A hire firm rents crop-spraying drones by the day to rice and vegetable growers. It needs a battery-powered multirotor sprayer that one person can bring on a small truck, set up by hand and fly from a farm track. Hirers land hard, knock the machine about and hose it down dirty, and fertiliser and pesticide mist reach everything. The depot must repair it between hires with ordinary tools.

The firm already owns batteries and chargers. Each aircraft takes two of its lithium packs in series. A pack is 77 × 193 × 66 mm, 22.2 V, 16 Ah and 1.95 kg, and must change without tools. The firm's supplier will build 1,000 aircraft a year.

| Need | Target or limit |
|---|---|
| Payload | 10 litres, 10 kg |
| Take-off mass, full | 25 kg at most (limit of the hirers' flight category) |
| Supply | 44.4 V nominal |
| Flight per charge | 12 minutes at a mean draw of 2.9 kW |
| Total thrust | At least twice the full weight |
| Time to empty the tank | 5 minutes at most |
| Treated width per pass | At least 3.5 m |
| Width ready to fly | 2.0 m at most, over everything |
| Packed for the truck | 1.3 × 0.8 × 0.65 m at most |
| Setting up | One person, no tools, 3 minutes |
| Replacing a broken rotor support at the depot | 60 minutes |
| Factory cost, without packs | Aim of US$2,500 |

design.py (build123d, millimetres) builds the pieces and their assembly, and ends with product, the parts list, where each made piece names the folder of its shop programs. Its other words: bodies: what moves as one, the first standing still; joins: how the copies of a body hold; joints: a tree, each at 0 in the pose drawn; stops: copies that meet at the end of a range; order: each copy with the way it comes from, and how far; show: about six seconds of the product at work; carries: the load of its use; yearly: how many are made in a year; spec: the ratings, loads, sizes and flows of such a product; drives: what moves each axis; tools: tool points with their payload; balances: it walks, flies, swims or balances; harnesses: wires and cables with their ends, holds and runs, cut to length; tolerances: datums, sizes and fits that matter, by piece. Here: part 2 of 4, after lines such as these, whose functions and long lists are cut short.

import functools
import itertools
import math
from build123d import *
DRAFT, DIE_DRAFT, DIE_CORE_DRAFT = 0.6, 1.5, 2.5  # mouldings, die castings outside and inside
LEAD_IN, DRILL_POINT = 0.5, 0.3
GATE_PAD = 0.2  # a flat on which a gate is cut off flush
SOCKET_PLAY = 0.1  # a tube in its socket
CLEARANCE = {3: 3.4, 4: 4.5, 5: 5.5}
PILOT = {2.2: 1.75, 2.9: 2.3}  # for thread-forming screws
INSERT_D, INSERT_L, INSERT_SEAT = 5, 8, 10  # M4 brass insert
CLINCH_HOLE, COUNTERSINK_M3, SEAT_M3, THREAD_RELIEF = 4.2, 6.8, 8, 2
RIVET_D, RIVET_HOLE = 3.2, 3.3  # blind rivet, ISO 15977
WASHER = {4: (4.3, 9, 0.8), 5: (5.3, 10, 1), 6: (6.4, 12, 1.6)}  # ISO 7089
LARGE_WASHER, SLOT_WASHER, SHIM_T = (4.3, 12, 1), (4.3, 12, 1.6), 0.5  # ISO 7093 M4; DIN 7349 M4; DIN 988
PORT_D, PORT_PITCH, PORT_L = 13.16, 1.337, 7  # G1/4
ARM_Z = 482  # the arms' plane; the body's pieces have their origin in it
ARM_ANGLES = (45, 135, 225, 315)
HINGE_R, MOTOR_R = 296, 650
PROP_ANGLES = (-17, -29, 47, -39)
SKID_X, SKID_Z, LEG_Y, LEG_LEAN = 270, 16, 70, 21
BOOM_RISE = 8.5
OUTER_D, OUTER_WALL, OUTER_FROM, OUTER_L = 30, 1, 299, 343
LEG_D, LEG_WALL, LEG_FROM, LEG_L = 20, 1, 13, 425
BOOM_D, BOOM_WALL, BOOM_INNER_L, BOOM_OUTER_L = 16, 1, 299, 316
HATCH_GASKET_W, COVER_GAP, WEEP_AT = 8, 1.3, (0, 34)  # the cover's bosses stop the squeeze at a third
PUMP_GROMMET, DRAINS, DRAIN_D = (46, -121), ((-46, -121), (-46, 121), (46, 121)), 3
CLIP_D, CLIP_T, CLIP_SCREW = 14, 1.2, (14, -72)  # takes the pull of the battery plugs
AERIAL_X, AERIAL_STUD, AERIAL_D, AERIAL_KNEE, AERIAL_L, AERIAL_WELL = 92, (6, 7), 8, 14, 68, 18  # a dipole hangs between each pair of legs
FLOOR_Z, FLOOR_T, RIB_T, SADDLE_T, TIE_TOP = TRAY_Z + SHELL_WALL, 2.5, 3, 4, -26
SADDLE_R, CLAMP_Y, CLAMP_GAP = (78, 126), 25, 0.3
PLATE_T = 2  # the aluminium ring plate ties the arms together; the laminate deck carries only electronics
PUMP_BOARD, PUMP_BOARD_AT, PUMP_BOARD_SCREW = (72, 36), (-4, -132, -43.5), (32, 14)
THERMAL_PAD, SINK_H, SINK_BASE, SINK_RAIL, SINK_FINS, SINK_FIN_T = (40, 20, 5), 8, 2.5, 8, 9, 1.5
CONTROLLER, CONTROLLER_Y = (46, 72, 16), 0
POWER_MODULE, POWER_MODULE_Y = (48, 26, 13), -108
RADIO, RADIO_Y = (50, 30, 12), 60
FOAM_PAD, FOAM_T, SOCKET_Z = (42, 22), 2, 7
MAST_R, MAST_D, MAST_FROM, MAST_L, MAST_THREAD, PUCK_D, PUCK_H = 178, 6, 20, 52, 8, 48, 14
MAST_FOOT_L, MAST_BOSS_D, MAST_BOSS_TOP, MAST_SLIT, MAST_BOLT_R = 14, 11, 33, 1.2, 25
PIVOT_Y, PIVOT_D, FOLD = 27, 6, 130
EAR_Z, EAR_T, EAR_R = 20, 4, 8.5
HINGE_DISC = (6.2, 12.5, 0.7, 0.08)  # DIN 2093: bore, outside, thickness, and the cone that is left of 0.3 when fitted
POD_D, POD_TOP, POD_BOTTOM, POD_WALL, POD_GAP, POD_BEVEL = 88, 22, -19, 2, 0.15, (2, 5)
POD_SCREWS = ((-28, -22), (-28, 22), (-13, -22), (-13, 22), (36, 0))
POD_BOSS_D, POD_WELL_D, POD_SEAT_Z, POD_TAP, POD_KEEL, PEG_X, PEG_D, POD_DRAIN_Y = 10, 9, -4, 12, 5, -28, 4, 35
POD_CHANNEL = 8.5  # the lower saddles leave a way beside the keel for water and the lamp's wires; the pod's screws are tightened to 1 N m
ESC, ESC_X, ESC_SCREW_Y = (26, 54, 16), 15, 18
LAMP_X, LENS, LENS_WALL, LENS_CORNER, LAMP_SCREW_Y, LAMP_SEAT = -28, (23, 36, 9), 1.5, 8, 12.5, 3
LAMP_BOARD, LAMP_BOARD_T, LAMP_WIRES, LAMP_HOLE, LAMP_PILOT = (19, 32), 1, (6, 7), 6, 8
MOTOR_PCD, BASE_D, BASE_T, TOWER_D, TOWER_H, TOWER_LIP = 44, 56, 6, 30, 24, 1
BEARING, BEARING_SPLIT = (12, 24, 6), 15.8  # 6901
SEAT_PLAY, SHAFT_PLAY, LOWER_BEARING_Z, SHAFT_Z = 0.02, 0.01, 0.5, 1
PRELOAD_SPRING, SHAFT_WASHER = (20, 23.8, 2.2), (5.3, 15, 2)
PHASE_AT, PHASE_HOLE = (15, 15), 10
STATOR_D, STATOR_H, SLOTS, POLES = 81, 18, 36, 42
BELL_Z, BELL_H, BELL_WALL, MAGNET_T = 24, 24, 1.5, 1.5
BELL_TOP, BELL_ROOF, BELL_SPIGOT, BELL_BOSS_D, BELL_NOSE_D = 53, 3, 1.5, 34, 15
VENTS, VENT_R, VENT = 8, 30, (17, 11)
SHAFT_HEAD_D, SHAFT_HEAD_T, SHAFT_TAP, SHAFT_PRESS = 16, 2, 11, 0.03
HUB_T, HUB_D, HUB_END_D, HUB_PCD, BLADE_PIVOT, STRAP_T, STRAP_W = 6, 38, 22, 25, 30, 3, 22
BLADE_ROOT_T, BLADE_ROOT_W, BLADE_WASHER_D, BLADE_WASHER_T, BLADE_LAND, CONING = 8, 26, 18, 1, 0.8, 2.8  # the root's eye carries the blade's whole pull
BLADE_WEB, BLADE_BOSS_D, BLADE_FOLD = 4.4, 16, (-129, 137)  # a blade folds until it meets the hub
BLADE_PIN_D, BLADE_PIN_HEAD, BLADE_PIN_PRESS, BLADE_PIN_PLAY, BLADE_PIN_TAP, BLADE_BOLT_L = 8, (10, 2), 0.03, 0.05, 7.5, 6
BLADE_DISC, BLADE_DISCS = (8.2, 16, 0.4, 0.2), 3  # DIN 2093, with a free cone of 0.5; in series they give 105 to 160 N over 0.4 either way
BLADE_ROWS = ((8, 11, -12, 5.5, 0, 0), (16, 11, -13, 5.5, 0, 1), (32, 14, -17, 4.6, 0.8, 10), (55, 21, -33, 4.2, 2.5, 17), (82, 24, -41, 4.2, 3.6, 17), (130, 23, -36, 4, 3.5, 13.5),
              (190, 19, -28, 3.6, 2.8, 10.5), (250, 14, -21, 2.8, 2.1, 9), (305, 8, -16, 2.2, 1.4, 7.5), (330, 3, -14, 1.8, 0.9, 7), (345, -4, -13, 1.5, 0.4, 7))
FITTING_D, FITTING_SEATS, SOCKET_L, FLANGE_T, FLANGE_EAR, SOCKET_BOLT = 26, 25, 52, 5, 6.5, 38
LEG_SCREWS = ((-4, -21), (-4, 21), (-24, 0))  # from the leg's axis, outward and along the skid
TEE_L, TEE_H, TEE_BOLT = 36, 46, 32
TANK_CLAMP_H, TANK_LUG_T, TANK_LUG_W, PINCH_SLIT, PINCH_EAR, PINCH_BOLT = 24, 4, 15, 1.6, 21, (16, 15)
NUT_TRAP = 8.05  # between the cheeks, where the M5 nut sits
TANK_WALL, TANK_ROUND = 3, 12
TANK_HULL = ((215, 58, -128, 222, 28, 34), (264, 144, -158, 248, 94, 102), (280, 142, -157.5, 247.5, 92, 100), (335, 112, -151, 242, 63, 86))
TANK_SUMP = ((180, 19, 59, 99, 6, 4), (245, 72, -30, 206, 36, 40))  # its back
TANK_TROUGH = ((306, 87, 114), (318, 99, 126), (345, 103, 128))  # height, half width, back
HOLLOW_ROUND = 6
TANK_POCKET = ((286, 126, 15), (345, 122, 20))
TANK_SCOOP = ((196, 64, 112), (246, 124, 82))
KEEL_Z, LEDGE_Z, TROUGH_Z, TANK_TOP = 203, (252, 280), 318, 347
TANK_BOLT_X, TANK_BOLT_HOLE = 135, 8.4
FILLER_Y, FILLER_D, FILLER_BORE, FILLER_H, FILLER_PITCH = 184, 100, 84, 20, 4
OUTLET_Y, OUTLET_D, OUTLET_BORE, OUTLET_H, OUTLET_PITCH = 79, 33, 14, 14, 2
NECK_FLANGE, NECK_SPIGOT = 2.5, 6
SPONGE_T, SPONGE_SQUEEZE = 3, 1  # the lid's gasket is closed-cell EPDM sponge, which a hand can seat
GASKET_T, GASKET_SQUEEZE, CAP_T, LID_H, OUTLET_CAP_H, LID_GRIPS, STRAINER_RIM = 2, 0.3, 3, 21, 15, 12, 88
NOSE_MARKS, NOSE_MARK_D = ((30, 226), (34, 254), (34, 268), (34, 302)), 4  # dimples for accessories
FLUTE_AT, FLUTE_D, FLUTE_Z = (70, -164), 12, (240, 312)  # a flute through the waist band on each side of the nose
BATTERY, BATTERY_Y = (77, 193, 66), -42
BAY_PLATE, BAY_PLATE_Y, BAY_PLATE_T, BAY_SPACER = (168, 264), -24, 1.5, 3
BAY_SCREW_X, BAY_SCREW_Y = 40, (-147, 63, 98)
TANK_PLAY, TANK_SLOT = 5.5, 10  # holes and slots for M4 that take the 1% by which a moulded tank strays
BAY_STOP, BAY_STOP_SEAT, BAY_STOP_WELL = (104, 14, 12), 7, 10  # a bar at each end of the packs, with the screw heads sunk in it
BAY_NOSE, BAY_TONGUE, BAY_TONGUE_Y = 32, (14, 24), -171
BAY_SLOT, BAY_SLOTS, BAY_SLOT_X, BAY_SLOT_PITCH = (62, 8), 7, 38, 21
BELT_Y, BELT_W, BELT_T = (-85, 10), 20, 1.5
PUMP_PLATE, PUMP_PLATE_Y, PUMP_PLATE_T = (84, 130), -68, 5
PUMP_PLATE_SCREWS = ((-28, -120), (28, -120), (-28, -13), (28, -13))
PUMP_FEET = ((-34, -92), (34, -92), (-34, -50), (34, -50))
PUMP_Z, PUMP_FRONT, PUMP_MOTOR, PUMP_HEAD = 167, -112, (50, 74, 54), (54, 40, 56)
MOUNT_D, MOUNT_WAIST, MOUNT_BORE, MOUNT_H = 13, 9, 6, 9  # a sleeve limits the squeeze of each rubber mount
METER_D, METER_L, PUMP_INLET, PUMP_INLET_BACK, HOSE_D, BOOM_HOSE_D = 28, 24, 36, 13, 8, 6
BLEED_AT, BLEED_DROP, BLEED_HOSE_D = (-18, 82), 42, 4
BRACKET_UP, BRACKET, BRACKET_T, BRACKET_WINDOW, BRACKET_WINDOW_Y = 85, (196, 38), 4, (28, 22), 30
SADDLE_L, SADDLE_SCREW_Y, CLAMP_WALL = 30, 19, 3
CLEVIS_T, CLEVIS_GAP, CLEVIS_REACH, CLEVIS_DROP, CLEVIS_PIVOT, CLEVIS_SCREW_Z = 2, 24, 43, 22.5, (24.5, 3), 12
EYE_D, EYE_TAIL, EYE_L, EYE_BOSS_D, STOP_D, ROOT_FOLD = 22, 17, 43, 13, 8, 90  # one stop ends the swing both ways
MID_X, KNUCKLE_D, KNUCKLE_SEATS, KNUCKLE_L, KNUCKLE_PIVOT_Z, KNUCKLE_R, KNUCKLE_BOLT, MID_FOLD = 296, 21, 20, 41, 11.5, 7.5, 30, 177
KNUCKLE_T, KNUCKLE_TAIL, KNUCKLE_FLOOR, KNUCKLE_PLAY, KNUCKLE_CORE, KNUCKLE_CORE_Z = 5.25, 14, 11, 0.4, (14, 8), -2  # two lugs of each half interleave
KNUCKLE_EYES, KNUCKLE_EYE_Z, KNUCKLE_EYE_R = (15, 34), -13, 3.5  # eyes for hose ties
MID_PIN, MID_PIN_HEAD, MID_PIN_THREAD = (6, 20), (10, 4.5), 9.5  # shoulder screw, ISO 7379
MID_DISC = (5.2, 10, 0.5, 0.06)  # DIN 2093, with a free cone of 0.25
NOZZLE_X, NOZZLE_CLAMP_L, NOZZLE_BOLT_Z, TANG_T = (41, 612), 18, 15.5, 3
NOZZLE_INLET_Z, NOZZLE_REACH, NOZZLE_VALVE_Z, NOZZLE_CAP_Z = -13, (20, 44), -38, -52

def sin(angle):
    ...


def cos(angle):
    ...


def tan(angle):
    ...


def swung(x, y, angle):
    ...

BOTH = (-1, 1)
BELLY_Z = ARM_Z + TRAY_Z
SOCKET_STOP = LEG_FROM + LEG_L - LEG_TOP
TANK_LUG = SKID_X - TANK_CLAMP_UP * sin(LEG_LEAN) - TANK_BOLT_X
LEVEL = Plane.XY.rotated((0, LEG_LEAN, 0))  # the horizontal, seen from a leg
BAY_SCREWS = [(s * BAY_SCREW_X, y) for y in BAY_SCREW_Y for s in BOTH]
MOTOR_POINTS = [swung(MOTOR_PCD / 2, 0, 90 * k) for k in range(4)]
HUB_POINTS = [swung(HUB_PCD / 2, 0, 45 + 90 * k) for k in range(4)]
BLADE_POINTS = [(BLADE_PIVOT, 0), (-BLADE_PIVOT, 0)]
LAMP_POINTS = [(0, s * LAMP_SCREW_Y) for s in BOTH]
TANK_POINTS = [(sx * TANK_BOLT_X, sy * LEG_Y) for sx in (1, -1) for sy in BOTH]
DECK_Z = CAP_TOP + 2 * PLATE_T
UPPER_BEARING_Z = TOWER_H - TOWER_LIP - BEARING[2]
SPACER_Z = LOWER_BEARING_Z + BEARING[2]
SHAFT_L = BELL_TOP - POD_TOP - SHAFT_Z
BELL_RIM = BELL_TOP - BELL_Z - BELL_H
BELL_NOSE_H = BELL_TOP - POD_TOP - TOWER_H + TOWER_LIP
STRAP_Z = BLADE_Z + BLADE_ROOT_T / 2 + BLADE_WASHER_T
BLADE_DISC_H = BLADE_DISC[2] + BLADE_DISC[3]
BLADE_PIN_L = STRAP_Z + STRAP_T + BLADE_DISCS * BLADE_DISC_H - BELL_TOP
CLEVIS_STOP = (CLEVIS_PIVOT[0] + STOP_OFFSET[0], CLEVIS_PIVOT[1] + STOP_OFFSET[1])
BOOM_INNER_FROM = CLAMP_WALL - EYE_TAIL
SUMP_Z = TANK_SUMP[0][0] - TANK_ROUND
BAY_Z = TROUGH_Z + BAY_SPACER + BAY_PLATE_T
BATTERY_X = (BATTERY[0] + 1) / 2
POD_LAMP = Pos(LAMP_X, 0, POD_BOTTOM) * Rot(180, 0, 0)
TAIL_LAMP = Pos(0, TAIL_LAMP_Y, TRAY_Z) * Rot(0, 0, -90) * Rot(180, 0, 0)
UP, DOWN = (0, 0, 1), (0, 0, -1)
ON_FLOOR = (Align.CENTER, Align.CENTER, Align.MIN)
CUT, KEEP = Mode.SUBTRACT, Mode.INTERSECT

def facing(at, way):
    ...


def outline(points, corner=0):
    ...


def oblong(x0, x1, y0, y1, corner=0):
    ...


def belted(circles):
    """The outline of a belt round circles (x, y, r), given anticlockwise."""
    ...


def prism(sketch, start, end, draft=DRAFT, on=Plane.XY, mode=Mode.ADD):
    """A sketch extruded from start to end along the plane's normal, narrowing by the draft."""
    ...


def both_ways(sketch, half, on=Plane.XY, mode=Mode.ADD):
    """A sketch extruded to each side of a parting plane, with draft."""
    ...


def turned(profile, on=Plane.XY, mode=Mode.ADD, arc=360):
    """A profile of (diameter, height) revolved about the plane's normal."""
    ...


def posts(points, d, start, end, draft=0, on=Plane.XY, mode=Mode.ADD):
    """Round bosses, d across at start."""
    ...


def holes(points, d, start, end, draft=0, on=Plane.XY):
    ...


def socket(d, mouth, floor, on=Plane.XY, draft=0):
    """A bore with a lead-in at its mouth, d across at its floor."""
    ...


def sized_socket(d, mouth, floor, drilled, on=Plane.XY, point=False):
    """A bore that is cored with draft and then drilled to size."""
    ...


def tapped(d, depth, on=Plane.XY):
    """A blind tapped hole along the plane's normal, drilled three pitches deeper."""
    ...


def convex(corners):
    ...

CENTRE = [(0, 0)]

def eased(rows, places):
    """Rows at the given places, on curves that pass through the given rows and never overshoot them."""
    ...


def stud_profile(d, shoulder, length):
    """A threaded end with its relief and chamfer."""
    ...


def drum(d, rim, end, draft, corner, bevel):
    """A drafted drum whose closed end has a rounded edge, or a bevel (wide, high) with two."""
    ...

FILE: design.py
def pod_cup(rim, floor, boss, bevel=(0, 0)):
    """One half of the pod, from its rim at the split to its closed end, with the bosses of its screws."""
    inside = floor - math.copysign(POD_WALL, floor)
    with BuildPart() as room:
        add(drum(POD_D - 2 * POD_WALL, rim, inside, DIE_CORE_DRAFT, 1, [size * 0.6 for size in bevel]))
        for x, y in POD_SCREWS:  # a boss near the wall runs into it
            r = math.hypot(x, y)
            if r > POD_D / 3:
                prism(Rot(0, 0, math.degrees(math.atan2(y, x))) * belted([(r, 0, boss / 2), (POD_D / 2, 0, boss / 2 + 1)]), inside, rim, DIE_CORE_DRAFT, mode=CUT)
            else:
                holes([(x, y)], boss, inside, rim, DIE_CORE_DRAFT)
    with BuildPart() as cup:
        add(drum(POD_D, rim, floor, DIE_DRAFT, 1.5, bevel))
        add(room.part, mode=CUT)
    return cup.part


def make_pod_top(drilled=True):
    roof = POD_TOP - POD_WALL
    with BuildPart() as pod:
        add(pod_cup(POD_GAP, POD_TOP, POD_BOSS_D))
        for x, y in POD_SCREWS[1:4:2]:  # saddles on the tube
            prism(oblong(x - 2, x + 2, -y, y), roof, POD_GAP, DIE_CORE_DRAFT)
        holes(CENTRE, OUTER_D, -POD_D, 0, on=Plane.YZ)
        holes(CENTRE, BEARING[1] - 3, roof, POD_TOP, DIE_CORE_DRAFT)  # clears the shaft's washer
        holes(MOTOR_POINTS, CLEARANCE[4] + 0.2, roof, POD_TOP, DIE_CORE_DRAFT)
        holes([PHASE_AT], PHASE_HOLE + 1, roof, POD_TOP, DIE_CORE_DRAFT)
        holes(POD_SCREWS, 5.6, POD_TOP, POD_GAP + POD_TAP, DIE_CORE_DRAFT)
        holes(POD_SCREWS, *((4, POD_GAP, POD_GAP + POD_TAP) if drilled else (3.2, POD_GAP, POD_GAP + POD_TAP, DIE_DRAFT)))
    return pod.part


def make_pod_bottom(drilled=True):
    floor, lamp = POD_BOTTOM + POD_WALL, Plane(POD_LAMP)
    with BuildPart() as pod:
        add(pod_cup(-POD_GAP, POD_BOTTOM, POD_WELL_D + 2 * POD_WALL, POD_BEVEL))
        prism(oblong(-POD_D / 2 + 2, POD_SCREWS[2][0] + 2, -POD_KEEL / 2, POD_KEEL / 2), floor, -OUTER_D / 2 + 1, DIE_CORE_DRAFT)  # keel under the tube
        for x, y in POD_SCREWS[:4]:  # a saddle from each clamp screw to the tube
            prism(oblong(x - SADDLE_T / 2, x + SADDLE_T / 2, math.copysign(POD_CHANNEL, y), y), floor, -POD_GAP, DIE_CORE_DRAFT)
        for x, y in LAMP_POINTS:
            prism(belted([(x, y, 3.5), (x, 1.4 * y, 3.5)]), -POD_WALL, 1 - LAMP_PILOT, DIE_CORE_DRAFT, lamp)
        posts([LAMP_WIRES], LAMP_HOLE + 4, -POD_WALL, -POD_WALL - 1, DIE_CORE_DRAFT, lamp)  # a collar keeps water from the lamp
        holes(CENTRE, OUTER_D, -POD_D, 0, on=Plane.YZ)
        posts([(PEG_X, 0)], PEG_D, floor, -OUTER_D / 2 + 1.5, DIE_DRAFT)  # keeps the motor's axis upright
        holes(POD_SCREWS, POD_WELL_D, POD_BOTTOM, POD_SEAT_Z, DIE_CORE_DRAFT)
        holes(POD_SCREWS, CLEARANCE[4], POD_SEAT_Z, 0, -DIE_CORE_DRAFT)
        holes([(ESC_X, s * ESC_SCREW_Y) for s in BOTH], CLEARANCE[3], POD_BOTTOM, floor, -DIE_CORE_DRAFT)
        holes([(0, s * POD_DRAIN_Y) for s in BOTH], DRAIN_D, POD_BOTTOM, floor, -DIE_CORE_DRAFT)
        holes([LAMP_WIRES], LAMP_HOLE, 0, -POD_WALL - 1, -DIE_CORE_DRAFT, lamp)
        if drilled:
            holes(LAMP_POINTS, PILOT[2.2], 0, -LAMP_PILOT, on=lamp)
    return pod.part


def motor_base_profile():
    bore, lip = BEARING[1], TOWER_H - TOWER_LIP
    return [(bore + 0.6, 0), (BASE_D, 0), (BASE_D, BASE_T), (TOWER_D, BASE_T), (TOWER_D, TOWER_H - LEAD_IN), (TOWER_D - 2 * LEAD_IN, TOWER_H),
            (bore - 3, TOWER_H), (bore - 3, lip), (bore + SEAT_PLAY, lip), (bore + SEAT_PLAY, 0.3)]


def make_motor_base():
    with BuildPart() as base:
        turned(motor_base_profile())
        holes(MOTOR_POINTS, 4, 0, BASE_T)
        holes([PHASE_AT], PHASE_HOLE, 0, BASE_T)
    return base.part


def make_bearing_spacer():
    return ring(BEARING[1] - 3, BEARING[1] - 0.2, UPPER_BEARING_Z - SPACER_Z - PRELOAD_SPRING[2])


def make_shaft_spacer():
    return ring(BEARING[0] + 0.1, BELL_NOSE_D, UPPER_BEARING_Z - SPACER_Z)


def bell_cap_profile():
    """From the top face (z = 0) downward."""
    spigot, bore = POD_D - 2 * BELL_WALL - 0.05, BEARING[0]
    return [(bore, 0), (POD_D - 4, 0), (POD_D, -2), (POD_D, -BELL_RIM), (spigot, -BELL_RIM), (spigot, -BELL_RIM - BELL_SPIGOT), (POD_D - 7, -BELL_RIM - BELL_SPIGOT),
            (POD_D - 7, -BELL_ROOF), (BELL_BOSS_D, -BELL_ROOF), (BELL_BOSS_D, -BELL_RIM - BELL_SPIGOT), (BELL_NOSE_D, -BELL_RIM - BELL_SPIGOT), (BELL_NOSE_D, -BELL_NOSE_H), (bore, -BELL_NOSE_H)]


def make_bell_cap():
    with BuildPart() as cap:
        turned(bell_cap_profile())
        with BuildSketch():
            with PolarLocations(VENT_R, VENTS):
                SlotOverall(*VENT)
        extrude(amount=-BELL_ROOF, mode=CUT)
        holes(HUB_POINTS, 3, 0, -BELL_NOSE_H)
    return cap.part


def shaft_profile():
    d, seat = BEARING[0], SHAFT_L - BELL_NOSE_H
    return [(0, 0), (d - 2 * LEAD_IN, 0), (d - SHAFT_PLAY, LEAD_IN), (d - SHAFT_PLAY, seat - 0.3), (d + SHAFT_PRESS, seat), (d + SHAFT_PRESS, SHAFT_L), (SHAFT_HEAD_D - 0.1, SHAFT_L),
            (SHAFT_HEAD_D - 0.1, SHAFT_L + SHAFT_HEAD_T), (0, SHAFT_L + SHAFT_HEAD_T)]


def make_motor_shaft():
    with BuildPart() as shaft:
        turned(shaft_profile())
        tapped(5, SHAFT_TAP)
    return shaft.part


# ---- Propeller
def hub_outline():
    with BuildSketch() as sketch:
        for x, y in BLADE_POINTS:
            add(belted([(0, 0, HUB_D / 2), (x, y, HUB_END_D / 2)]))
    return sketch.sketch


def make_propeller_hub():
    with BuildPart() as hub:
        extrude(hub_outline(), HUB_T, UP)
        holes(CENTRE, SHAFT_HEAD_D, 0, HUB_T)
        holes(BLADE_POINTS, BLADE_PIN_D, 0, HUB_T)
        with Locations([(x, y, HUB_T) for x, y in HUB_POINTS]):
            CounterSinkHole(CLEARANCE[3] / 2, COUNTERSINK_M3 / 2, counter_sink_angle=90)
    return hub.part


def make_hub_strap():
    with BuildPart() as strap:
        with BuildSketch():
            SlotCenterToCenter(2 * BLADE_PIVOT, STRAP_W)
            SlotOverall(BLADE_PIVOT, STRAP_W - 12, mode=CUT)
        extrude(amount=STRAP_T)
        holes(BLADE_POINTS, BLADE_PIN_D, 0, STRAP_T)
    return strap.part


def blade_pin_profile():
    """From the hub's underside (z = 0) upward."""
    (head, thick), seat, run = BLADE_PIN_HEAD, BLADE_PIN_D + BLADE_PIN_PRESS, BLADE_PIN_D - BLADE_PIN_PLAY
    return [(0, -thick), (head, -thick), (head, 0), (seat, 0), (seat, HUB_T - LEAD_IN), (run, HUB_T), (run, BLADE_PIN_L - 0.3), (run - 0.6, BLADE_PIN_L), (0, BLADE_PIN_L)]


def make_blade_pin():
    with BuildPart() as pin:
        turned(blade_pin_profile())
        tapped(5, BLADE_PIN_TAP, facing((0, 0, BLADE_PIN_L), DOWN))
    return pin.part


def blade_stations(count=28):
    first, last = BLADE_ROWS[0][0], BLADE_ROWS[-1][0]
    return eased(BLADE_ROWS, [first + (last - first) * k / (count - 1) for k in range(count)])


def mean_line(share, x, lead, trail, thick, camber, pitch):
    """A point of a section's mean line, a share of the chord behind the leading edge. The sections' centres lie on the cone at which spin balances lift."""
    y = lead + (trail - lead) * share
    return Vector(x, y, (x - BLADE_ROWS[0][0]) * tan(CONING) + y * tan(pitch) + camber * (4 * share * (1 - share) - 0.5))


def aerofoil(*row):
    """An under-cambered section with a narrow land at each edge."""
    shape, thick = ((0, 0), (0.05, 0.45), (0.15, 0.85), (0.32, 1), (0.55, 0.85), (0.8, 0.45), (1, 0)), row[3]
    sides = [[mean_line(s, *row) + Vector(0, 0, way * (BLADE_LAND + (thick - BLADE_LAND) * full) / 2) for s, full in shape] for way in (1, -1)]
    back, belly = (Edge.make_spline(side, parameters=[s for s, _ in shape]) for side in sides)
    return Wire([back, Edge.make_line(sides[0][-1], sides[1][-1]), belly, Edge.make_line(sides[1][0], sides[0][0])])


@functools.cache
def make_blade_ccw():
    with BuildPart() as blade:
        add(Solid.make_loft([aerofoil(*row) for row in blade_stations()]))
        half = BLADE_ROOT_W / 2
        both_ways(belted([(0, 0, half), (4, 0, half + 0.3)]).split(Plane.YZ.offset(GATE_PAD - half)), BLADE_ROOT_T / 2)
        for s in BOTH:  # the root is cored out between its rim and the pin's boss
            prism(belted([(0, 0, half - 3.5), (4, 0, half - 2.5)]), s * BLADE_ROOT_T / 2, s * BLADE_WEB / 2, 15, mode=CUT)
            posts(CENTRE, BLADE_BOSS_D, s * BLADE_WEB / 2, s * BLADE_ROOT_T / 2, 15)
        holes(CENTRE, BLADE_PIN_D + 0.2, -BLADE_ROOT_T, BLADE_ROOT_T)
    return blade.part


def make_blade_cw():
    with BuildPart() as blade:
        mirror(make_blade_ccw(), Plane.XZ)
    return blade.part


def make_lamp_lens():
    long, wide, deep = LENS
    with BuildPart() as room:
        prism(oblong(LENS_WALL - long / 2, long / 2 - LENS_WALL, LENS_WALL - wide / 2, wide / 2 - LENS_WALL, LENS_CORNER - LENS_WALL), 0, deep - LENS_WALL, 3)
        holes(LAMP_POINTS, 8.6, deep, LAMP_BOARD_T, 1)
    with BuildPart() as lens:
        prism(oblong(-long / 2, long / 2, -wide / 2, wide / 2, LENS_CORNER), 0, deep, 3)
        fillet(lens.faces().sort_by(Axis.Z)[-1].edges(), LENS_WALL)
        add(room.part, mode=CUT)
        holes(LAMP_POINTS, 5.2, deep, LAMP_SEAT, 1)
        holes(LAMP_POINTS, 2.4, 0, LAMP_SEAT)
    return lens.part


# ---- Landing gear: z runs up the leg, x outward
def make_leg_socket(drilled=True):
    with BuildPart() as flange:
        a, b, c = [(x * cos(LEG_LEAN), y, FLANGE_EAR) for x, y in LEG_SCREWS]
        prism(belted([a, (0, 0, FITTING_D / 2 + 2), b, c]), FITTING_D, -FITTING_D)
        split(bisect_by=LEVEL.offset(-FLANGE_T))
    with BuildPart() as piece:
        posts(CENTRE, FITTING_D + 1, FITTING_D / 2, -SOCKET_L, DRAFT)
        for angle in (140, 220):  # gussets between the screws
            loft([Pos(0, 0, z) * Rot(0, 0, angle) * oblong(LEG_D / 2, reach, -half, half) for z, reach, half in ((10, 21, 1.8), (-34, FITTING_D / 2 - 0.5, 1.2))])
        add(flange.part)
        split(bisect_by=LEVEL, keep=Keep.BOTTOM)
        sized_socket(LEG_D + SOCKET_PLAY, -SOCKET_L, SOCKET_STOP, drilled, point=True)
        holes(CENTRE, LEG_D - 2.5, SOCKET_STOP, FITTING_D, -5)
        flat = FITTING_SEATS / 2 - (SOCKET_L - SOCKET_BOLT) * tan(DRAFT)
        for s in BOTH:  # seats for bolt and nut
            prism(oblong(-SEAT_M3, SEAT_M3, s * flat, s * FITTING_D), -SOCKET_L, SEAT_M3 / 2 - SOCKET_BOLT, mode=CUT)
        if drilled:
            holes(LEG_SCREWS, CLEARANCE[4], 0, -FLANGE_T, on=LEVEL)
            holes([(0, -SOCKET_BOLT)], 3.2, -FITTING_D, FITTING_D, on=Plane.XZ)
    return piece.part


def make_skid_tee(drilled=True):
    with BuildPart() as tee:
        posts(CENTRE, FITTING_D + 1, -TEE_L / 2, TEE_L / 2, on=Plane.XZ)
        posts(CENTRE, FITTING_D, 0, TEE_H)
        for s in BOTH:
            socket(LEG_D + SOCKET_PLAY, s * TEE_L / 2, 0, Plane.XZ, DRAFT)
        sized_socket(LEG_D + SOCKET_PLAY, TEE_H, LEG_FROM, drilled, point=True)
        holes(CENTRE, LEG_D - 2.5, LEG_FROM, 0, 1)
        bolts = [(0, 0), (0, TEE_BOLT)]
        for s in BOTH:
            holes(bolts, SEAT_M3, s * FITTING_SEATS / 2, s * FITTING_D, -5, Plane.YZ)
        if drilled:
            holes(bolts, 3.2, -FITTING_D, FITTING_D, on=Plane.YZ)
    return tee.part


def make_tank_clamp(drilled=True):
    low, reach = -FITTING_D / 2, (TANK_LUG + 7) * cos(LEG_LEAN)
    trap = NUT_TRAP / 2 - (LEVEL.from_local_coords((-TANK_LUG, 0, TANK_LUG_T)).Z - low) * tan(DRAFT)
    with BuildPart() as lug:
        prism(oblong(-reach, 0, -TANK_LUG_W / 2, TANK_LUG_W / 2, 2), low, TANK_CLAMP_H)
        split(bisect_by=LEVEL.offset(TANK_LUG_T), keep=Keep.BOTTOM)
    with BuildPart() as clamp:
        posts(CENTRE, FITTING_D + 1, low, TANK_CLAMP_H, DRAFT)
        add(lug.part)
        for s in BOTH:
            prism(oblong(3 - reach, 0, s * trap, s * (TANK_LUG_W / 2 - 0.2)), low, TANK_CLAMP_H - 3)  # cheeks keep the nut from turning
            prism(oblong(0, PINCH_EAR, 0, s * (PINCH_SLIT / 2 + 4.2)), low, TANK_CLAMP_H)
        split(bisect_by=LEVEL)
        sized_socket(LEG_D, TANK_CLAMP_H, low, drilled)
        prism(oblong(0, 2 * PINCH_EAR, -PINCH_SLIT / 2 - 0.3, PINCH_SLIT / 2 + 0.3), TANK_CLAMP_H, low, mode=CUT)
        if drilled:
            holes([(-TANK_LUG, 0)], CLEARANCE[5], 0, TANK_LUG_T, on=LEVEL)
            holes([PINCH_BOLT], CLEARANCE[3], -FITTING_D, FITTING_D, on=Plane.XZ)
    return clamp.part


# ---- Tank
def faceted(rows):
    return convex([(s * x, y, z) for z, w, front, back, a, b in rows for s in BOTH for x, y in ((w - a, front), (w, front + 0.6 * a), (w, back - 1.55 * b), (w - b, back))])


@functools.cache
def tank_body(wall=0):
    """The tank's outside, or with a wall the room inside it."""
    with BuildPart() as body:
        add([faceted(TANK_HULL), faceted(TANK_SUMP)])
        loft([Pos(0, 0, z) * oblong(-w, w, -MOTOR_R, back) for z, w, back in TANK_TROUGH], ruled=True, mode=CUT)
        offset(amount=TANK_ROUND - wall)
        for y, rows in ((-LEG_Y, TANK_POCKET), (LEG_Y, TANK_POCKET), (0, TANK_SCOOP)):
            for side in BOTH:
                with BuildPart(mode=CUT):
                    add(convex([(side * x, y + s * half, z) for z, inside, half in rows for x in (inside, SKID_X) for s in BOTH]))
                    offset(amount=HOLLOW_ROUND + wall)
        for end in (LEDGE_Z[0] - 1, LEDGE_Z[1] + 1):  # the bolts pass through sleeves of the wall
            holes(TANK_POINTS, TANK_BOLT_HOLE + 2 * wall, TANK_HULL[1][0], end, -1)
        for end in FLUTE_Z:
            holes([(s * FLUTE_AT[0], FLUTE_AT[1]) for s in BOTH], FLUTE_D + 2 * wall, TANK_HULL[1][0], end, -2)
        for points, face, way in ((BAY_SCREWS, TROUGH_Z, -1), (PUMP_PLATE_SCREWS, KEEL_Z, 1)):  # the wall wraps round the blind inserts
            with BuildPart(mode=Mode.PRIVATE) as pocket:
                posts(CENTRE, INSERT_D + 2 * wall, face - way, face + way * (INSERT_L + 1 + wall))
                if wall:
                    fillet(pocket.faces().sort_by(Axis((0, 0, 0), (0, 0, way)))[-1].edges(), wall)
            with Locations(*points):
                add(pocket.part, mode=CUT)
    return body.part


def nose_mark_planes():
    planes = []
    for x, z in NOSE_MARKS:
        (z0, _, y0, *_), (z1, _, y1, *_) = next(pair for pair in zip(TANK_HULL, TANK_HULL[1:]) if z < pair[1][0])
        lean = (y1 - y0) / (z1 - z0)
        planes += [facing((s * x, y0 + (z - z0) * lean, z), (0, -1, lean)).offset(TANK_ROUND) for s in BOTH]
    return planes


def make_tank():
    outside, room = tank_body(), tank_body(TANK_WALL)
    with BuildPart() as tank:
        add(outside)
        add(room, mode=CUT)
        holes([(0, FILLER_Y)], FILLER_BORE + NECK_SPIGOT, TANK_TOP, TANK_TOP - 2 * TANK_WALL)
        holes([(0, OUTLET_Y)], OUTLET_BORE + NECK_SPIGOT, SUMP_Z, SUMP_Z + 2 * TANK_WALL)
        for plane in nose_mark_planes():
            turned([(0, 1), (NOSE_MARK_D, 1), (NOSE_MARK_D, -0.2), (0.1, -1.37), (0, -1.37)], plane, CUT)
    return tank.part


def make_lid_gasket():
    return ring(STRAINER_RIM + 1, FILLER_D - 1, SPONGE_T)


def make_outlet_gasket():
    return ring(OUTLET_BORE + 4, OUTLET_D - 1, GASKET_T)


def bay_plate_outline(tongue_end):
    (wide, long), half = BAY_PLATE, BAY_TONGUE[0] / 2
    front, back = BAY_PLATE_Y - long / 2, BAY_PLATE_Y + long / 2
    right = [(half, tongue_end), (half, front), (wide / 2 - BAY_NOSE, front), (wide / 2, front + BAY_NOSE), (wide / 2, back)]
    with BuildSketch() as sketch:
        add(outline(right + [(-x, y) for x, y in reversed(right)]))
        fillet(sketch.vertices().filter_by(lambda v: v.Y > tongue_end + 1), 4)
        with Locations([(s * (BATTERY[0] + 2), y) for s in BOTH for y in BELT_Y]):
            SlotOverall(BELT_W + 4, 3, rotation=90, mode=CUT)
        for s in BOTH:  # herringbone of cooling slots
            with Locations([(s * BAY_SLOT_X, BATTERY_Y + BAY_SLOT_PITCH * (k - (BAY_SLOTS - 1) / 2)) for k in range(BAY_SLOTS)]):
                SlotOverall(*BAY_SLOT, rotation=s * 30, mode=CUT)
        with Locations(*BAY_SCREWS[2:4]):
            Circle(TANK_PLAY / 2, mode=CUT)
        with Locations(*BAY_SCREWS[:2], *BAY_SCREWS[4:]):
            SlotOverall(TANK_SLOT, TANK_PLAY, rotation=90, mode=CUT)
    return sketch.sketch


def make_battery_plate():
    wide, drop = BAY_TONGUE
    with BuildPart() as plate:
        extrude(bay_plate_outline(BAY_TONGUE_Y), BAY_PLATE_T, UP)
        revolve(plate.faces().sort_by(Axis.Y)[0], Axis((0, BAY_TONGUE_Y, -BAY_PLATE_T), (1, 0, 0)), 90)  # tongue over the tank's nose
        extrude(plate.faces().sort_by(Axis.Z)[0], drop)
    return plate.part


def make_battery_stop():
    (long, wide, high), screws = BAY_STOP, [(s * BAY_SCREW_X, 0) for s in BOTH]
    with BuildPart() as stop:
        prism(oblong(-wide / 2, wide / 2, 0, high, 1.5), -long / 2, long / 2, 0, Plane.YZ)
        holes(screws, TANK_PLAY, 0, high)
        holes(screws, BAY_STOP_WELL, BAY_STOP_SEAT, high)
    return stop.part


def make_pump_plate():
    wide, long = PUMP_PLATE
    with BuildPart() as plate:
        with BuildSketch():
            with Locations((0, PUMP_PLATE_Y)):
                RectangleRounded(wide, long, 8)
                RectangleRounded(wide - 40, long - 40, 8, mode=CUT)
            with Locations(*PUMP_PLATE_SCREWS[2:]):
                SlotOverall(TANK_SLOT, TANK_PLAY, rotation=90, mode=CUT)
        extrude(amount=PUMP_PLATE_T)
        holes(PUMP_PLATE_SCREWS[:2], TANK_PLAY, 0, PUMP_PLATE_T)
        holes(PUMP_FEET, 4, 0, PUMP_PLATE_T)
    return plate.part


# ---- Booms
def boom_plate_taps():
    return [(sy * LEG_Y + s * SADDLE_SCREW_Y, 0) for sy in BOTH for s in BOTH] + [(0, s * CLEVIS_SCREW_Z) for s in BOTH]


def make_boom_plate():
    with BuildPart() as plate:
        with BuildSketch():
            RectangleRounded(*BRACKET, 6)
            with Locations([(s * BRACKET_WINDOW_Y, 0) for s in BOTH]):
                RectangleRounded(*BRACKET_WINDOW, 4, mode=CUT)
        extrude(amount=BRACKET_T)
        holes(boom_plate_taps(), 4, 0, BRACKET_T)
    return plate.part


def omega(d, length, face, screw_y, hole):
    """A clamp over a tube along x; its two feet begin at z = face."""
    reach = screw_y + 1.5 * hole
    with BuildPart() as clamp:
        posts(CENTRE, d + 2 * CLAMP_WALL, -length, length, on=Plane.YZ)
        split(bisect_by=Plane.XY.offset(max(face, 0)))
        prism(oblong(-length, length, -reach - 1, reach + 1), face, face + CLAMP_WALL + 0.5, 0)
        if face < 0:
            prism(oblong(-length, length, -d / 2 - CLAMP_WALL, d / 2 + CLAMP_WALL), 0, face, -2)
            prism(oblong(-length, length, -d / 2, d / 2), 0, face, -2, mode=CUT)
        prism(oblong(-length / 2, length / 2, -reach, reach, 5), face, d, 1, mode=KEEP)
        holes(CENTRE, d, -length, length, on=Plane.YZ)
        holes([(0, s * screw_y) for s in BOTH], hole, face, face + 2 * CLAMP_WALL)
    return clamp.part


def make_leg_saddle():
    return omega(LEG_D, SADDLE_L, CLAMP_GAP - LEG_D / 2, SADDLE_SCREW_Y, CLEARANCE[4])

def make_nozzle_clamp():
    return omega(BOOM_D, NOZZLE_CLAMP_L, TANG_T / 2, NOZZLE_BOLT_Z, CLEARANCE[3])


def clevis_cheek(start):
    """One cheek, from start outward."""
    half = BRACKET[1] / 2
    with BuildSketch() as sketch:
        add(outline([(start, -half), (CLEVIS_REACH, -CLEVIS_DROP), (CLEVIS_REACH, 0), (CLEVIS_PIVOT[0] + 4, half), (start, half)]))
        fillet(sketch.vertices().filter_by(lambda v: v.X > start + 1), 7)
        with Locations(CLEVIS_PIVOT, CLEVIS_STOP):
            Circle(5.2 / 2, mode=CUT)
    return sketch.sketch


def make_boom_clevis():
    half, bend = CLEVIS_GAP / 2, 2 * CLEVIS_T
    with BuildPart() as clevis:
        with BuildSketch():
            add(oblong(0, CLEVIS_REACH, -half - CLEVIS_T, half + CLEVIS_T, bend))
            add(oblong(CLEVIS_T, CLEVIS_REACH, -half, half, CLEVIS_T), mode=CUT)
            add(oblong(0, bend, -CLEVIS_GAP, CLEVIS_GAP), mode=KEEP)
        extrude(amount=BRACKET[1] / 2, both=True)
        for s in BOTH:
            extrude(Plane.XZ.offset(s * half) * clevis_cheek(bend), CLEVIS_T, (0, -s, 0))
        holes([(0, s * CLEVIS_SCREW_Z) for s in BOTH], CLEARANCE[4], 0, CLEVIS_T, on=Plane.YZ)
    return clevis.part


def make_boom_eye():
    with BuildPart() as eye:
        turned([(0, -EYE_TAIL - 0.2), (EYE_D - 2, -EYE_TAIL), (EYE_D, 1 - EYE_TAIL), (EYE_D, EYE_L - EYE_TAIL), (0, EYE_L - EYE_TAIL)], Plane.YZ)
        for s in BOTH:  # friction faces
            posts(CENTRE, EYE_BOSS_D, 0, s * CLEVIS_GAP / 2, 2, Plane.XZ)
        socket(BOOM_D + SOCKET_PLAY, EYE_L - EYE_TAIL, BOOM_INNER_FROM, Plane.YZ, DRAFT)
        holes(CENTRE, 5.2, -EYE_D, EYE_D, on=Plane.XZ)
    return eye.part


def knuckle_slot():
    """The room between a knuckle's lugs, drafted to open upward."""
    low = KNUCKLE_PIVOT_Z - KNUCKLE_R - 2 * KNUCKLE_PLAY
    with BuildPart() as slot:
        prism(oblong(-KNUCKLE_R - 2, KNUCKLE_TAIL + 4, -KNUCKLE_PLAY / 2, KNUCKLE_T), low, 3 * KNUCKLE_D, -DRAFT)
    return slot.part


def knuckle_core():
    """The pocket that thins the socket's floor under the lugs, and leaves a ledge for the tube."""
    wide, low = KNUCKLE_CORE
    with BuildPart() as core:
        with BuildSketch(Plane.YZ.offset(KNUCKLE_FLOOR)):
            Circle(wide / 2)
        with BuildSketch(Plane.YZ.offset(CLAMP_WALL)):
            with Locations((0, KNUCKLE_CORE_Z)):
                Ellipse(wide / 2 - LEAD_IN, low / 2)
        loft()
    return core.part


def make_boom_knuckle():
    """Half of the middle hinge; two of them face each other at x = 0."""
    side, drop = Plane.XZ, KNUCKLE_R - 2  # this plane's normal is -y
    lug = belted([(0, KNUCKLE_PIVOT_Z, KNUCKLE_R), (KNUCKLE_TAIL, KNUCKLE_PIVOT_Z - drop, 2)])
    swept = belted([(0, KNUCKLE_PIVOT_Z, KNUCKLE_R + KNUCKLE_PLAY), (KNUCKLE_TAIL, KNUCKLE_PIVOT_Z + drop, 2 + KNUCKLE_PLAY)])  # by the other half's lugs
    slot, core = knuckle_slot(), knuckle_core()
    with BuildPart() as lugs:
        prism(lug, 0, KNUCKLE_T, 1, side)
        prism(lug, 0, -2 * KNUCKLE_T, 1, side)
        add(slot, mode=CUT)
    with BuildPart() as notch:
        prism(swept, KNUCKLE_T, -2 * KNUCKLE_T, 0, side)
        add(slot, mode=KEEP)
    with BuildPart() as knuckle:
        posts(CENTRE, KNUCKLE_D, 0, KNUCKLE_L, on=Plane.YZ)
        both_ways(oblong(0, 2 * KNUCKLE_L, -KNUCKLE_D, KNUCKLE_D), KNUCKLE_D, side, KEEP)
        add(notch.part, mode=CUT)
        prism(swept, KNUCKLE_T, KNUCKLE_D, -1, side, CUT)
        add(lugs.part)
        for x in KNUCKLE_EYES:
            both_ways(belted([(x, KNUCKLE_EYE_Z, KNUCKLE_EYE_R), (x, -BOOM_D / 2, KNUCKLE_EYE_R + 1)]), CLAMP_WALL / 2, side)
        socket(BOOM_D + SOCKET_PLAY, KNUCKLE_L, KNUCKLE_FLOOR, Plane.YZ, DRAFT)
        add(core, mode=CUT)
        holes([(0, KNUCKLE_PIVOT_Z)], MID_PIN[0] + 0.2, -KNUCKLE_D, KNUCKLE_D, on=side)
        holes([(KNUCKLE_BOLT, 0), *((x, KNUCKLE_EYE_Z) for x in KNUCKLE_EYES)], 3.2, -KNUCKLE_D, KNUCKLE_D, on=side)
        for s in BOTH:
            holes([(KNUCKLE_BOLT, 0)], SEAT_M3, s * KNUCKLE_SEATS / 2, s * KNUCKLE_D, -5, side)
    return knuckle.part


# ---- Bought units
def make_stator():
    with BuildPart() as stator:
        with BuildSketch():
            Circle(STATOR_D / 2 - 11.5)
            with PolarLocations(STATOR_D / 2 - 6.5, SLOTS):
                Rectangle(12, 2.4)
            with PolarLocations(STATOR_D / 2 - 0.6, SLOTS):
                Rectangle(1, 5.4)
            Circle(TOWER_D / 2 + 0.025, mode=CUT)
            with PolarLocations(MOTOR_PCD / 2, 4):
                Circle(4.5, mode=CUT)
        extrude(amount=STATOR_H)
    return stator.part


def make_windings():
    with BuildPart() as windings:
        with BuildPart(mode=Mode.PRIVATE) as coil:
            with BuildSketch(Plane.YZ.offset(STATOR_D / 2 - 11)):
                with Locations((0, STATOR_H / 2)):
                    SlotOverall(STATOR_H + 5, 4.8, rotation=90)
                    Rectangle(2.4, STATOR_H, mode=CUT)
            extrude(amount=9.5)
        with PolarLocations(0, SLOTS):
            add(coil.part)
        turned([(STATOR_D - 21, -3.5), (STATOR_D - 15, -3.5), (STATOR_D - 15, -1.5), (STATOR_D - 21, -1.5)])  # links between the coils
    return windings.part


def make_magnet_ring():
    inside = POD_D / 2 - BELL_WALL
    with BuildPart() as bell:
        add(ring(2 * inside, POD_D, BELL_H))
        with BuildSketch(Plane.XY.offset(POD_TOP + BASE_T - BELL_Z)):
            with PolarLocations(inside - MAGNET_T / 2 + 0.1, POLES):
                Rectangle(MAGNET_T + 0.2, 4.8)
        extrude(amount=STATOR_H)
    return bell.part


def make_speed_controller():
    long, wide, high = ESC
    with BuildPart() as case:
        prism(oblong(-long / 2, long / 2, -wide / 2, wide / 2, 3), 0, high, 0)
        with Locations([(0, y, high) for y in range(-22, 6, 4)]):  # fins
            Box(long, 2, 8, mode=CUT)
        holes([(0, s * ESC_SCREW_Y) for s in BOTH], 3, 0, 5)
    return case.part


def cased(size, sockets):
    """An electronics case with JST GH sockets (side, y, pins) in its flanks."""
    wide, long, high = size
    with BuildPart() as case:
        prism(oblong(-wide / 2, wide / 2, -long / 2, long / 2, 3), 0, high, 0)
        chamfer(case.faces().sort_by(Axis.Z)[-1].edges(), 1)
        for side, y, pins in sockets:
            with Locations((side * wide / 2, y, SOCKET_Z)):
                Box(7, 1.25 * pins + 1.7, 4.6, mode=CUT)
    return case.part


def make_satellite_receiver():
    with BuildPart() as puck:
        posts(CENTRE, PUCK_D, 0, PUCK_H, 5)
        fillet(puck.faces().sort_by(Axis.Z)[-1].edges(), 7)
        holes(CENTRE, 4, 0, MAST_THREAD + 1.5)
    return puck.part


def make_thermal_pad():
    with BuildPart() as pad:
        Box(*THERMAL_PAD, align=ON_FLOOR)
    return pad.part


def make_aerial():
    """A dipole whip on a bulkhead stud; it leans with the legs."""
    stud, high = AERIAL_STUD
    with BuildPart() as aerial:
        turned([(0, high), (stud, high), (stud, 0), (12, 0), (12, -3), (AERIAL_D, -5), (AERIAL_D, -AERIAL_KNEE), (0, -AERIAL_KNEE)])
        with Locations((0, 0, -AERIAL_KNEE)):
            Sphere(AERIAL_D / 2 + 0.5)
        turned([(0, 0), (AERIAL_D, 0), (AERIAL_D - 2, AERIAL_L - 1), (AERIAL_D - 4, AERIAL_L), (0, AERIAL_L)], facing((0, 0, -AERIAL_KNEE), (sin(LEG_LEAN), 0, -cos(LEG_LEAN))))
    return aerial.part


def make_battery():
    with BuildPart() as pack:
        Box(*BATTERY, align=ON_FLOOR)
        fillet(pack.edges(), 4)
    return pack.part


def make_battery_strap():
    half, high = BATTERY_X + BATTERY[0] / 2, FOAM_T + BATTERY[2]
    with BuildPart() as strap:
        with BuildSketch(Plane.XZ):
            add(oblong(-half - BELT_T, half + BELT_T, -BAY_PLATE_T - BELT_T, high + BELT_T, 2))
            add(oblong(-half, half, -BAY_PLATE_T, high, 0.5), mode=CUT)
        extrude(amount=BELT_W / 2, both=True)
    return strap.part


def weld_neck(thread, bore, high):
    """A threaded neck that is spin-welded into the tank's wall."""
    spigot, flange = bore + NECK_SPIGOT, thread + 2 * NECK_FLANGE
    with BuildPart() as neck:
        turned([(bore, -TANK_WALL), (spigot - 0.2, -TANK_WALL), (spigot - 0.2, 0), (flange, 0), (flange, NECK_FLANGE), (thread, NECK_FLANGE), (thread, high), (bore, high)])
    return neck.part


def screw_cap(thread, height, grips):
    """A cap that is open toward -z, with the inside of its crown at z = 0."""
    skirt, d = CAP_T - height, thread + 2 * CAP_T
    with BuildPart() as cap:
        posts(CENTRE, d + 0.5, skirt, CAP_T, 1)
        fillet(cap.faces().sort_by(Axis.Z)[-1].edges(), 2)
        posts([swung(d / 2 - 0.8, 0, 360 * k / grips) for k in range(grips)], 4, skirt, 0, 1)
        socket(thread, skirt, 0)
    return cap.part


def make_tank_lid():
    with BuildPart() as lid:
        add(screw_cap(FILLER_D, LID_H, LID_GRIPS))
        posts(CENTRE, 26, CAP_T, 2 * CAP_T + 1, 5)  # breather dome
        holes(CENTRE, 20, 0, CAP_T + 1, 5)
        holes(CENTRE, 1.5, 0, 3 * CAP_T)
        for k in range(6):
            prism(Rot(0, 0, 60 * k) * oblong(12, FILLER_D / 2 - 4, -1, 1), CAP_T, CAP_T + 1.5, 5)
    return lid.part


def make_outlet_cap():
    with BuildPart() as cap:
        add(screw_cap(OUTLET_D, OUTLET_CAP_H, LID_GRIPS // 2))
        posts(CENTRE, PORT_D + 7, CAP_T, PORT_L + 1, 1)
        holes(CENTRE, PORT_D, 0, PORT_L + 1)  # G1/4
    return cap.part


def make_strainer():
    with BuildPart() as basket:
        d = FILLER_BORE - 1
        turned([(STRAINER_RIM, 0), (STRAINER_RIM, 1.5), (d - 2, 1.5), (d - 14, -49), (0, -49), (0, -50), (d - 12, -50), (d, 0)])
        with Locations((0, 0, -50)):
            with GridLocations(5, 0, 9, 1):
                Box(2, 44, 4, mode=CUT)
    return basket.part


def make_pump():
    """The origin is on the shaft, at the motor's end."""
    (mw, ml, mh), (hw, hl, hh), along = PUMP_MOTOR, PUMP_HEAD, Plane.XZ
    foot = KEEL_Z - PUMP_PLATE_T - PUMP_Z - MOUNT_H / 2
    feet = [(x, y - PUMP_FRONT) for x, y in PUMP_FEET]
    with BuildPart() as pump:
        prism(oblong(-mw / 2, mw / 2, -mh / 2, mh / 2, 8), 0, -ml, 0, along)
        prism(oblong(-hw / 2, hw / 2, -hh / 2, hh / 2, 12), -ml, -ml - hl, 0, along)
        with GridLocations(7, 0, 5, 1):  # cooling grooves
            Box(3, 4, mh - 16, mode=CUT)
        for x, y in feet[1::2]:
            prism(oblong(-x - 7, x + 7, y - 7, y + 7, 5), foot - 1.5, foot + 1.5, 0)
        holes(feet, MOUNT_WAIST, foot - 2, foot + 2)
        with Locations([(1.2 * x, y, foot) for x, y in feet]):  # the mounts slip in from the side
            Box(12, MOUNT_WAIST - 1, 4, mode=CUT)
        posts([BLEED_AT], 10, 0, -BLEED_DROP)  # bleed cock
        posts([(BLEED_AT[1], 7 - BLEED_DROP)], 8, BLEED_AT[0], BLEED_AT[0] - 14, on=Plane.YZ)
        holes([BLEED_AT], BLEED_HOSE_D - 1.5, 4 - BLEED_DROP, -BLEED_DROP)
        inlet = facing((0, ml + hl - PUMP_INLET_BACK, 0), (-1, 0, 0))
        posts(CENTRE, 15, 0, PUMP_INLET, on=inlet)
        holes(CENTRE, HOSE_D - 2, 0, PUMP_INLET, on=inlet)
        holes(CENTRE, HOSE_D, 17 - ml - hl, -ml - hl, on=along)
        holes(CENTRE, PORT_D, PORT_L + 2 - ml - hl, -ml - hl, on=along)
        turned([(0, 0), (6.1, 0), (6.1, -12), (31, -12), (31, 12 - ml), (6.1, 12 - ml), (6.1, -ml), (20, -ml), (20, -ml - 12), (0, -ml - 12)], along, CUT)
    return pump.part


def make_pump_rotor():
    long = PUMP_MOTOR[1]
    with BuildPart() as rotor:
        posts(CENTRE, 6, -2.5, -long - 2, on=Plane.XZ)
        posts(CENTRE, 30, -12.1, 12.1 - long, on=Plane.XZ)
        posts([(1.5, 0)], 14, -long - 1, -long - 10, on=Plane.XZ)  # eccentric that works the diaphragm
    return rotor.part


def make_flow_meter():
    with BuildPart() as meter:
        turned([(6, -PORT_L), (PORT_D, -PORT_L), (PORT_D, 0), (METER_D, 0), (METER_D, METER_L), (PORT_D, METER_L), (PORT_D, METER_L - PORT_L - 2), (6, METER_L - PORT_L - 2)])
    return meter.part


def push_in(ways, height, reach, hose):
    """A G1/4 push-in fitting whose mouths point along x."""
    with BuildPart() as fitting:
        with BuildSketch():
            RegularPolygon(8, 6, major_radius=False)
        extrude(amount=4)
        turned([(0, -PORT_L), (PORT_D, -PORT_L), (PORT_D, 0), (15, 0), (15, height + 6), (12, height + 7.5), (0, height + 7.5)])
        for way in ways:
            turned([(0, 0), (hose + 6, 0), (hose + 6, reach - 3), (hose + 2, reach - 3), (hose + 2, reach - 1.5), (hose + 5, reach - 1.5), (hose + 5, reach), (0, reach)], facing((0, 0, height), (way, 0, 0)))
        for way in ways:
            holes([(0, height)], hose - 2, 0, way * reach, on=Plane.YZ)
        holes(CENTRE, 7, -PORT_L, height + 4)
    return fitting.part


def nozzle_body(reaches):
    """A nozzle holder with its anti-drip valve, hung by the hole in its tang."""
    with BuildPart() as body:
        prism(oblong(-6, 6, NOZZLE_INLET_Z, 4.5, 2), -TANG_T / 2, TANG_T / 2, 0, Plane.XZ)
        holes(CENTRE, CLEARANCE[3], -TANG_T, TANG_T, on=Plane.XZ)
        posts(CENTRE, 16, NOZZLE_INLET_Z + 7, NOZZLE_CAP_Z - 8)
        for reach in reaches:
            posts([(0, NOZZLE_INLET_Z)], 12, 0, reach, on=Plane.YZ)
        turned([(0, 0), (14, 0), (14, 16), (24, 20), (26, 22), (26, 38), (22, 41), (0, 41)], facing((0, 0, NOZZLE_VALVE_Z), (-1, 0, 0)))
        for reach in reaches:
            holes([(0, NOZZLE_INLET_Z)], 4, 0, reach, on=Plane.YZ)
        holes(CENTRE, 6, NOZZLE_INLET_Z + 3, NOZZLE_CAP_Z - 8)
    return body.part


def make_nozzle_tip():
    with BuildPart() as tip:
        turned([(16, 0), (23, 0), (23, -13), (18, -16), (11, -16), (10, -23), (1.2, -23), (1.2, -20), (6, -16), (6, -8), (16, -8)])
        prism(outline([(0, -21), (-1, -23.5), (1, -23.5)]), -6, 6, 0, Plane.YZ, CUT)  # the slit that spreads the fan
    return tip.part


# ---- Standard parts
SCREW_HEADS = {"ISO4762": {3: (5.5, 3, 2.5), 4: (7, 4, 3), 5: (8.5, 5, 4)}, "ISO7380": {3: (5.7, 1.65, 2), 4: (7.6, 2.2, 2.5), 5: (9.5, 2.75, 3)},
               "ISO10642": {3: (6.72, 0, 2)}, "TAPPING": {2.2: (4.2, 1.8, 1.5), 2.9: (5.5, 2.4, 2)}}  # across, high, key
LOCK_NUTS = {3: (5.5, 2.4, 4), 5: (8, 4.7, 6.2)}  # across flats, hexagon, over all


def key_socket(key, top):
    with BuildSketch(Plane.XY.offset(top)) as sketch:
        RegularPolygon(key / 2, 6, major_radius=False)
    extrude(sketch.sketch, -0.55 * key, mode=CUT)


def screw(kind, d, length):
    head, high, key = SCREW_HEADS[kind][d]
    dome = [(d, 0), (head, 0), (head, 0.25 * high), (0.85 * head, 0.65 * high), (0.55 * head, high)]
    crown = {"ISO4762": [(d, 0), (head, 0), (head, 0.9 * high), (0.9 * head, high)], "ISO10642": [(d, (d - head) / 2), (head, 0)]}.get(kind, dome)
    point = [(0.2 * d, -length), (d, 0.8 * d - length)] if kind == "TAPPING" else [(0.78 * d, -length), (d, 0.12 * d - length)]
    with BuildPart() as piece:
        turned([(0, -length), *point, *crown, (0, high)])
        key_socket(key, high)
    return piece.part


def make_blade_bolt():
    """A button head with a collar, ISO 7380-2."""
    with BuildPart() as bolt:
        turned([(0, -BLADE_BOLT_L), (4, -BLADE_BOLT_L), (5, LEAD_IN - BLADE_BOLT_L), (5, 0), (11.8, 0), (11.8, 1), (9.2, 1), (7.8, 2), (5.2, 2.75), (0, 2.75)])
        key_socket(3, 2.75)
    return bolt.part


def make_middle_pivot_screw():
    (d, long), (head, high) = MID_PIN, MID_PIN_HEAD
    shank = d - 0.02
    with BuildPart() as bolt:
        turned([(0, high), (head - 1, high), (head, high - LEAD_IN), (head, 0), (shank, 0), (shank, -long), *((across, -z) for across, z in stud_profile(5, long, MID_PIN_THREAD))])
        key_socket(3, high)
    return bolt.part


def plain_nut(d, flats, high, corners):
    with BuildPart() as nut:
        with BuildSketch():
            RegularPolygon(flats / 2, corners, major_radius=False, rotation=45 * (corners == 4))
            Circle(d / 2, mode=CUT)
        extrude(amount=high)
    return nut.part


def o_ring(bore, cord):
    with BuildPart() as piece:
        Torus((bore + cord) / 2, cord / 2)
    return piece.part


def lock_nut(d):
    flats, hexagon, high = LOCK_NUTS[d]
    with BuildPart() as nut:
        with BuildSketch():
            RegularPolygon(flats / 2, 6, major_radius=False)
        extrude(amount=hexagon)
        posts(CENTRE, 0.94 * flats, hexagon, high, 14)
        holes(CENTRE, d, 0, high)
    return nut.part


def blind_rivet(grip):
    """As set, with the stub of its mandrel."""
    with BuildPart() as rivet:
        turned([(0, 0.4), (2, 0.4), (2, 1.3), (4.3, 1.05), (6.7, 0.45), (6.7, 0), (RIVET_D, 0), (RIVET_D, -grip), (4.6, -grip - 1.3), (3.4, -grip - RIVET_D), (2, -grip - 4.5), (0, -grip - 4.5)])
    return rivet.part


def disc_spring(bore, d, thick, cone):
    with BuildPart() as disc:
        turned([(d, 0), (d, thick), (bore, thick + cone), (bore, cone)])
    return disc.part


def make_lead_clip():
    """A P-clip round a bundle along y, screwed shut."""
    r = CLIP_D / 2 + CLIP_T
    with BuildPart() as clip:
        posts([(0, r)], 2 * r, -5, 5, on=Plane.XZ)
        prism(oblong(0, CLIP_SCREW[0] + 5, -5, 5), 0, 2 * CLIP_T, 0)
        holes([(0, r)], CLIP_D, -5, 5, on=Plane.XZ)
        holes([(CLIP_SCREW[0], 0)], 4.4, 0, 2 * CLIP_T)
    return clip.part


def ring(bore, d, high):
    with BuildPart() as piece:
        with BuildSketch():
            Circle(d / 2)
            Circle(bore / 2, mode=CUT)
        extrude(amount=high)
    return piece.part


def stepped(bore, *steps):
    """A bush of steps (diameter, from, to)."""
    with BuildPart() as piece:
        turned([(bore, steps[0][1]), *((d, z) for d, a, b in steps for z in (a, b)), (bore, steps[-1][2])])
    return piece.part


def tube_plug(d, wall):
    bore = d - 2 * wall
    with BuildPart() as plug:
        turned([(0, 3), (d - 2, 3), (d, 2), (d, 0), (bore - 2.4, 0), (bore - 2.4, -11), (bore - 4.8, -11), (bore - 4.8, 0), (0, 0)])
        with Locations([(0, 0, -2.4 * k) for k in range(1, 5)]):  # oversize ribs, drawn as the tube bends them
            add(ring(bore - 3, bore, 0.9))
    return plug.part


# ---- Places
FLIP, ALONG_X, HALF_TURN = Rot(180, 0, 0), Plane.YZ.location, Rot(0, 0, 180)
BODY = Pos(0, 0, ARM_Z)
ARMS = [BODY * Rot(0, 0, angle) for angle in ARM_ANGLES]
HINGES = [arm * Pos(HINGE_R, 0, 0) for arm in ARMS]
PIVOTS = [hinge * Pos(0, PIVOT_Y, 0) for hinge in HINGES]
PODS = [arm * Pos(MOTOR_R, 0, 0) for arm in ARMS]
ROTORS = [pod * Rot(0, 0, prop - angle) for pod, prop, angle in zip(PODS, PROP_ANGLES, ARM_ANGLES)]
BLADES = [rotor * Rot(0, 0, turn) * Pos(BLADE_PIVOT, 0, 0) for rotor in ROTORS for turn in (0, 180)]
LAMPS = [pod * POD_LAMP for pod in PODS] + [BODY * TAIL_LAMP]
MAST = ARMS[0] * Pos(MAST_R, 0, 0)
LEAD_CLIP = Pos(0, CLIP_SCREW[1], BELLY_Z) * FLIP
COVER_AT = Pos(0, 0, BELLY_Z - COVER_GAP)
SINK_AT = Pos(*PUMP_BOARD_AT[:2], BELLY_Z)
AERIALS = [Rot(0, 0, turn) * Pos(AERIAL_X, 0, BELLY_Z) for turn in (0, 180)]
SIDES = [Rot(0, 0, turn) * Pos(SKID_X, 0, SKID_Z) * Rot(0, -LEG_LEAN, 0) for turn in (0, 180)]
LEGS = [side * Pos(0, s * LEG_Y, 0) for side in SIDES for s in BOTH]
BRACKETS = [side * Pos(LEG_D / 2, 0, BRACKET_UP) for side in SIDES]
CLEVISES = [bracket * Pos(BRACKET_T, 0, 0) for bracket in BRACKETS]
STOPS = [clevis * Pos(CLEVIS_STOP[0], 0, CLEVIS_STOP[1]) for clevis in CLEVISES]
BOOMS = [clevis * Pos(CLEVIS_PIVOT[0], 0, CLEVIS_PIVOT[1]) * Rot(0, LEG_LEAN - BOOM_RISE, 0) for clevis in CLEVISES]
KNUCKLES = [boom * Pos(MID_X, 0, 0) * Rot(0, 0, turn) for boom in BOOMS for turn in (180, 0)]
MID_PIVOTS = [boom * Pos(MID_X, 0, KNUCKLE_PIVOT_Z) * Rot(0, 0, turn) for boom, turn in zip(BOOMS, (0, 180))]  # both nuts face away from the hoses
NOZZLE_CLAMPS = [boom * Pos(x, 0, 0) for boom in BOOMS for x in NOZZLE_X]
NOZZLES = [clamp * Pos(0, 0, -NOZZLE_BOLT_Z) for clamp in NOZZLE_CLAMPS]
PUMP = Pos(0, PUMP_FRONT, PUMP_Z)
METER = PUMP * Pos(0, PUMP_MOTOR[1] + PUMP_HEAD[1], 0) * Rot(-90, 0, 0)
FILLER = Pos(0, FILLER_Y, TANK_TOP + FILLER_H)
OUTLET_CAP = Pos(0, OUTLET_Y, SUMP_Z - OUTLET_H - GASKET_T + GASKET_SQUEEZE) * HALF_TURN * FLIP
CONTROLLER_AT = BODY * Pos(0, CONTROLLER_Y, DECK_Z + FOAM_T)
RADIO_AT = BODY * Pos(0, RADIO_Y, DECK_Z + FOAM_T)
POWER_MODULE_AT = BODY * Pos(0, POWER_MODULE_Y, DECK_Z - PLATE_T + FOAM_T)
EAR_FACE = EAR_Z + EAR_T - PIVOT_Y * tan(DRAFT)
PINCH_FACE = PINCH_SLIT / 2 + 4.2 - (PINCH_BOLT[1] + FITTING_D / 2) * tan(DRAFT)
PIN_Z = EAR_FACE + WASHER[6][2] + 2 * HINGE_DISC[2] + HINGE_DISC[3]
MID_FACE = 2 * KNUCKLE_T
MID_NUT_Y = MID_FACE + SHIM_T + 2 * MID_DISC[2] + MID_DISC[3]
NOZZLE_FACE = TANG_T / 2 + CLAMP_WALL + 0.5
CLEVIS_FACE = CLEVIS_GAP / 2 + CLEVIS_T
MAST_FACE = MAST_SLIT / 2 + CLAMP_WALL
PUMP_PLATE_Z = KEEL_Z - PUMP_PLATE_T
BAY_SEATS = [Pos(x, y, BAY_Z + BAY_STOP_SEAT * (y in BAY_SCREW_Y[:2])) for x, y in BAY_SCREWS]
BLADE_STACK = [Pos(0, 0, STRAP_Z + STRAP_T + (k + k % 2) * BLADE_DISC_H) * Rot(180 * k, 0, 0) for k in range(BLADE_DISCS)]
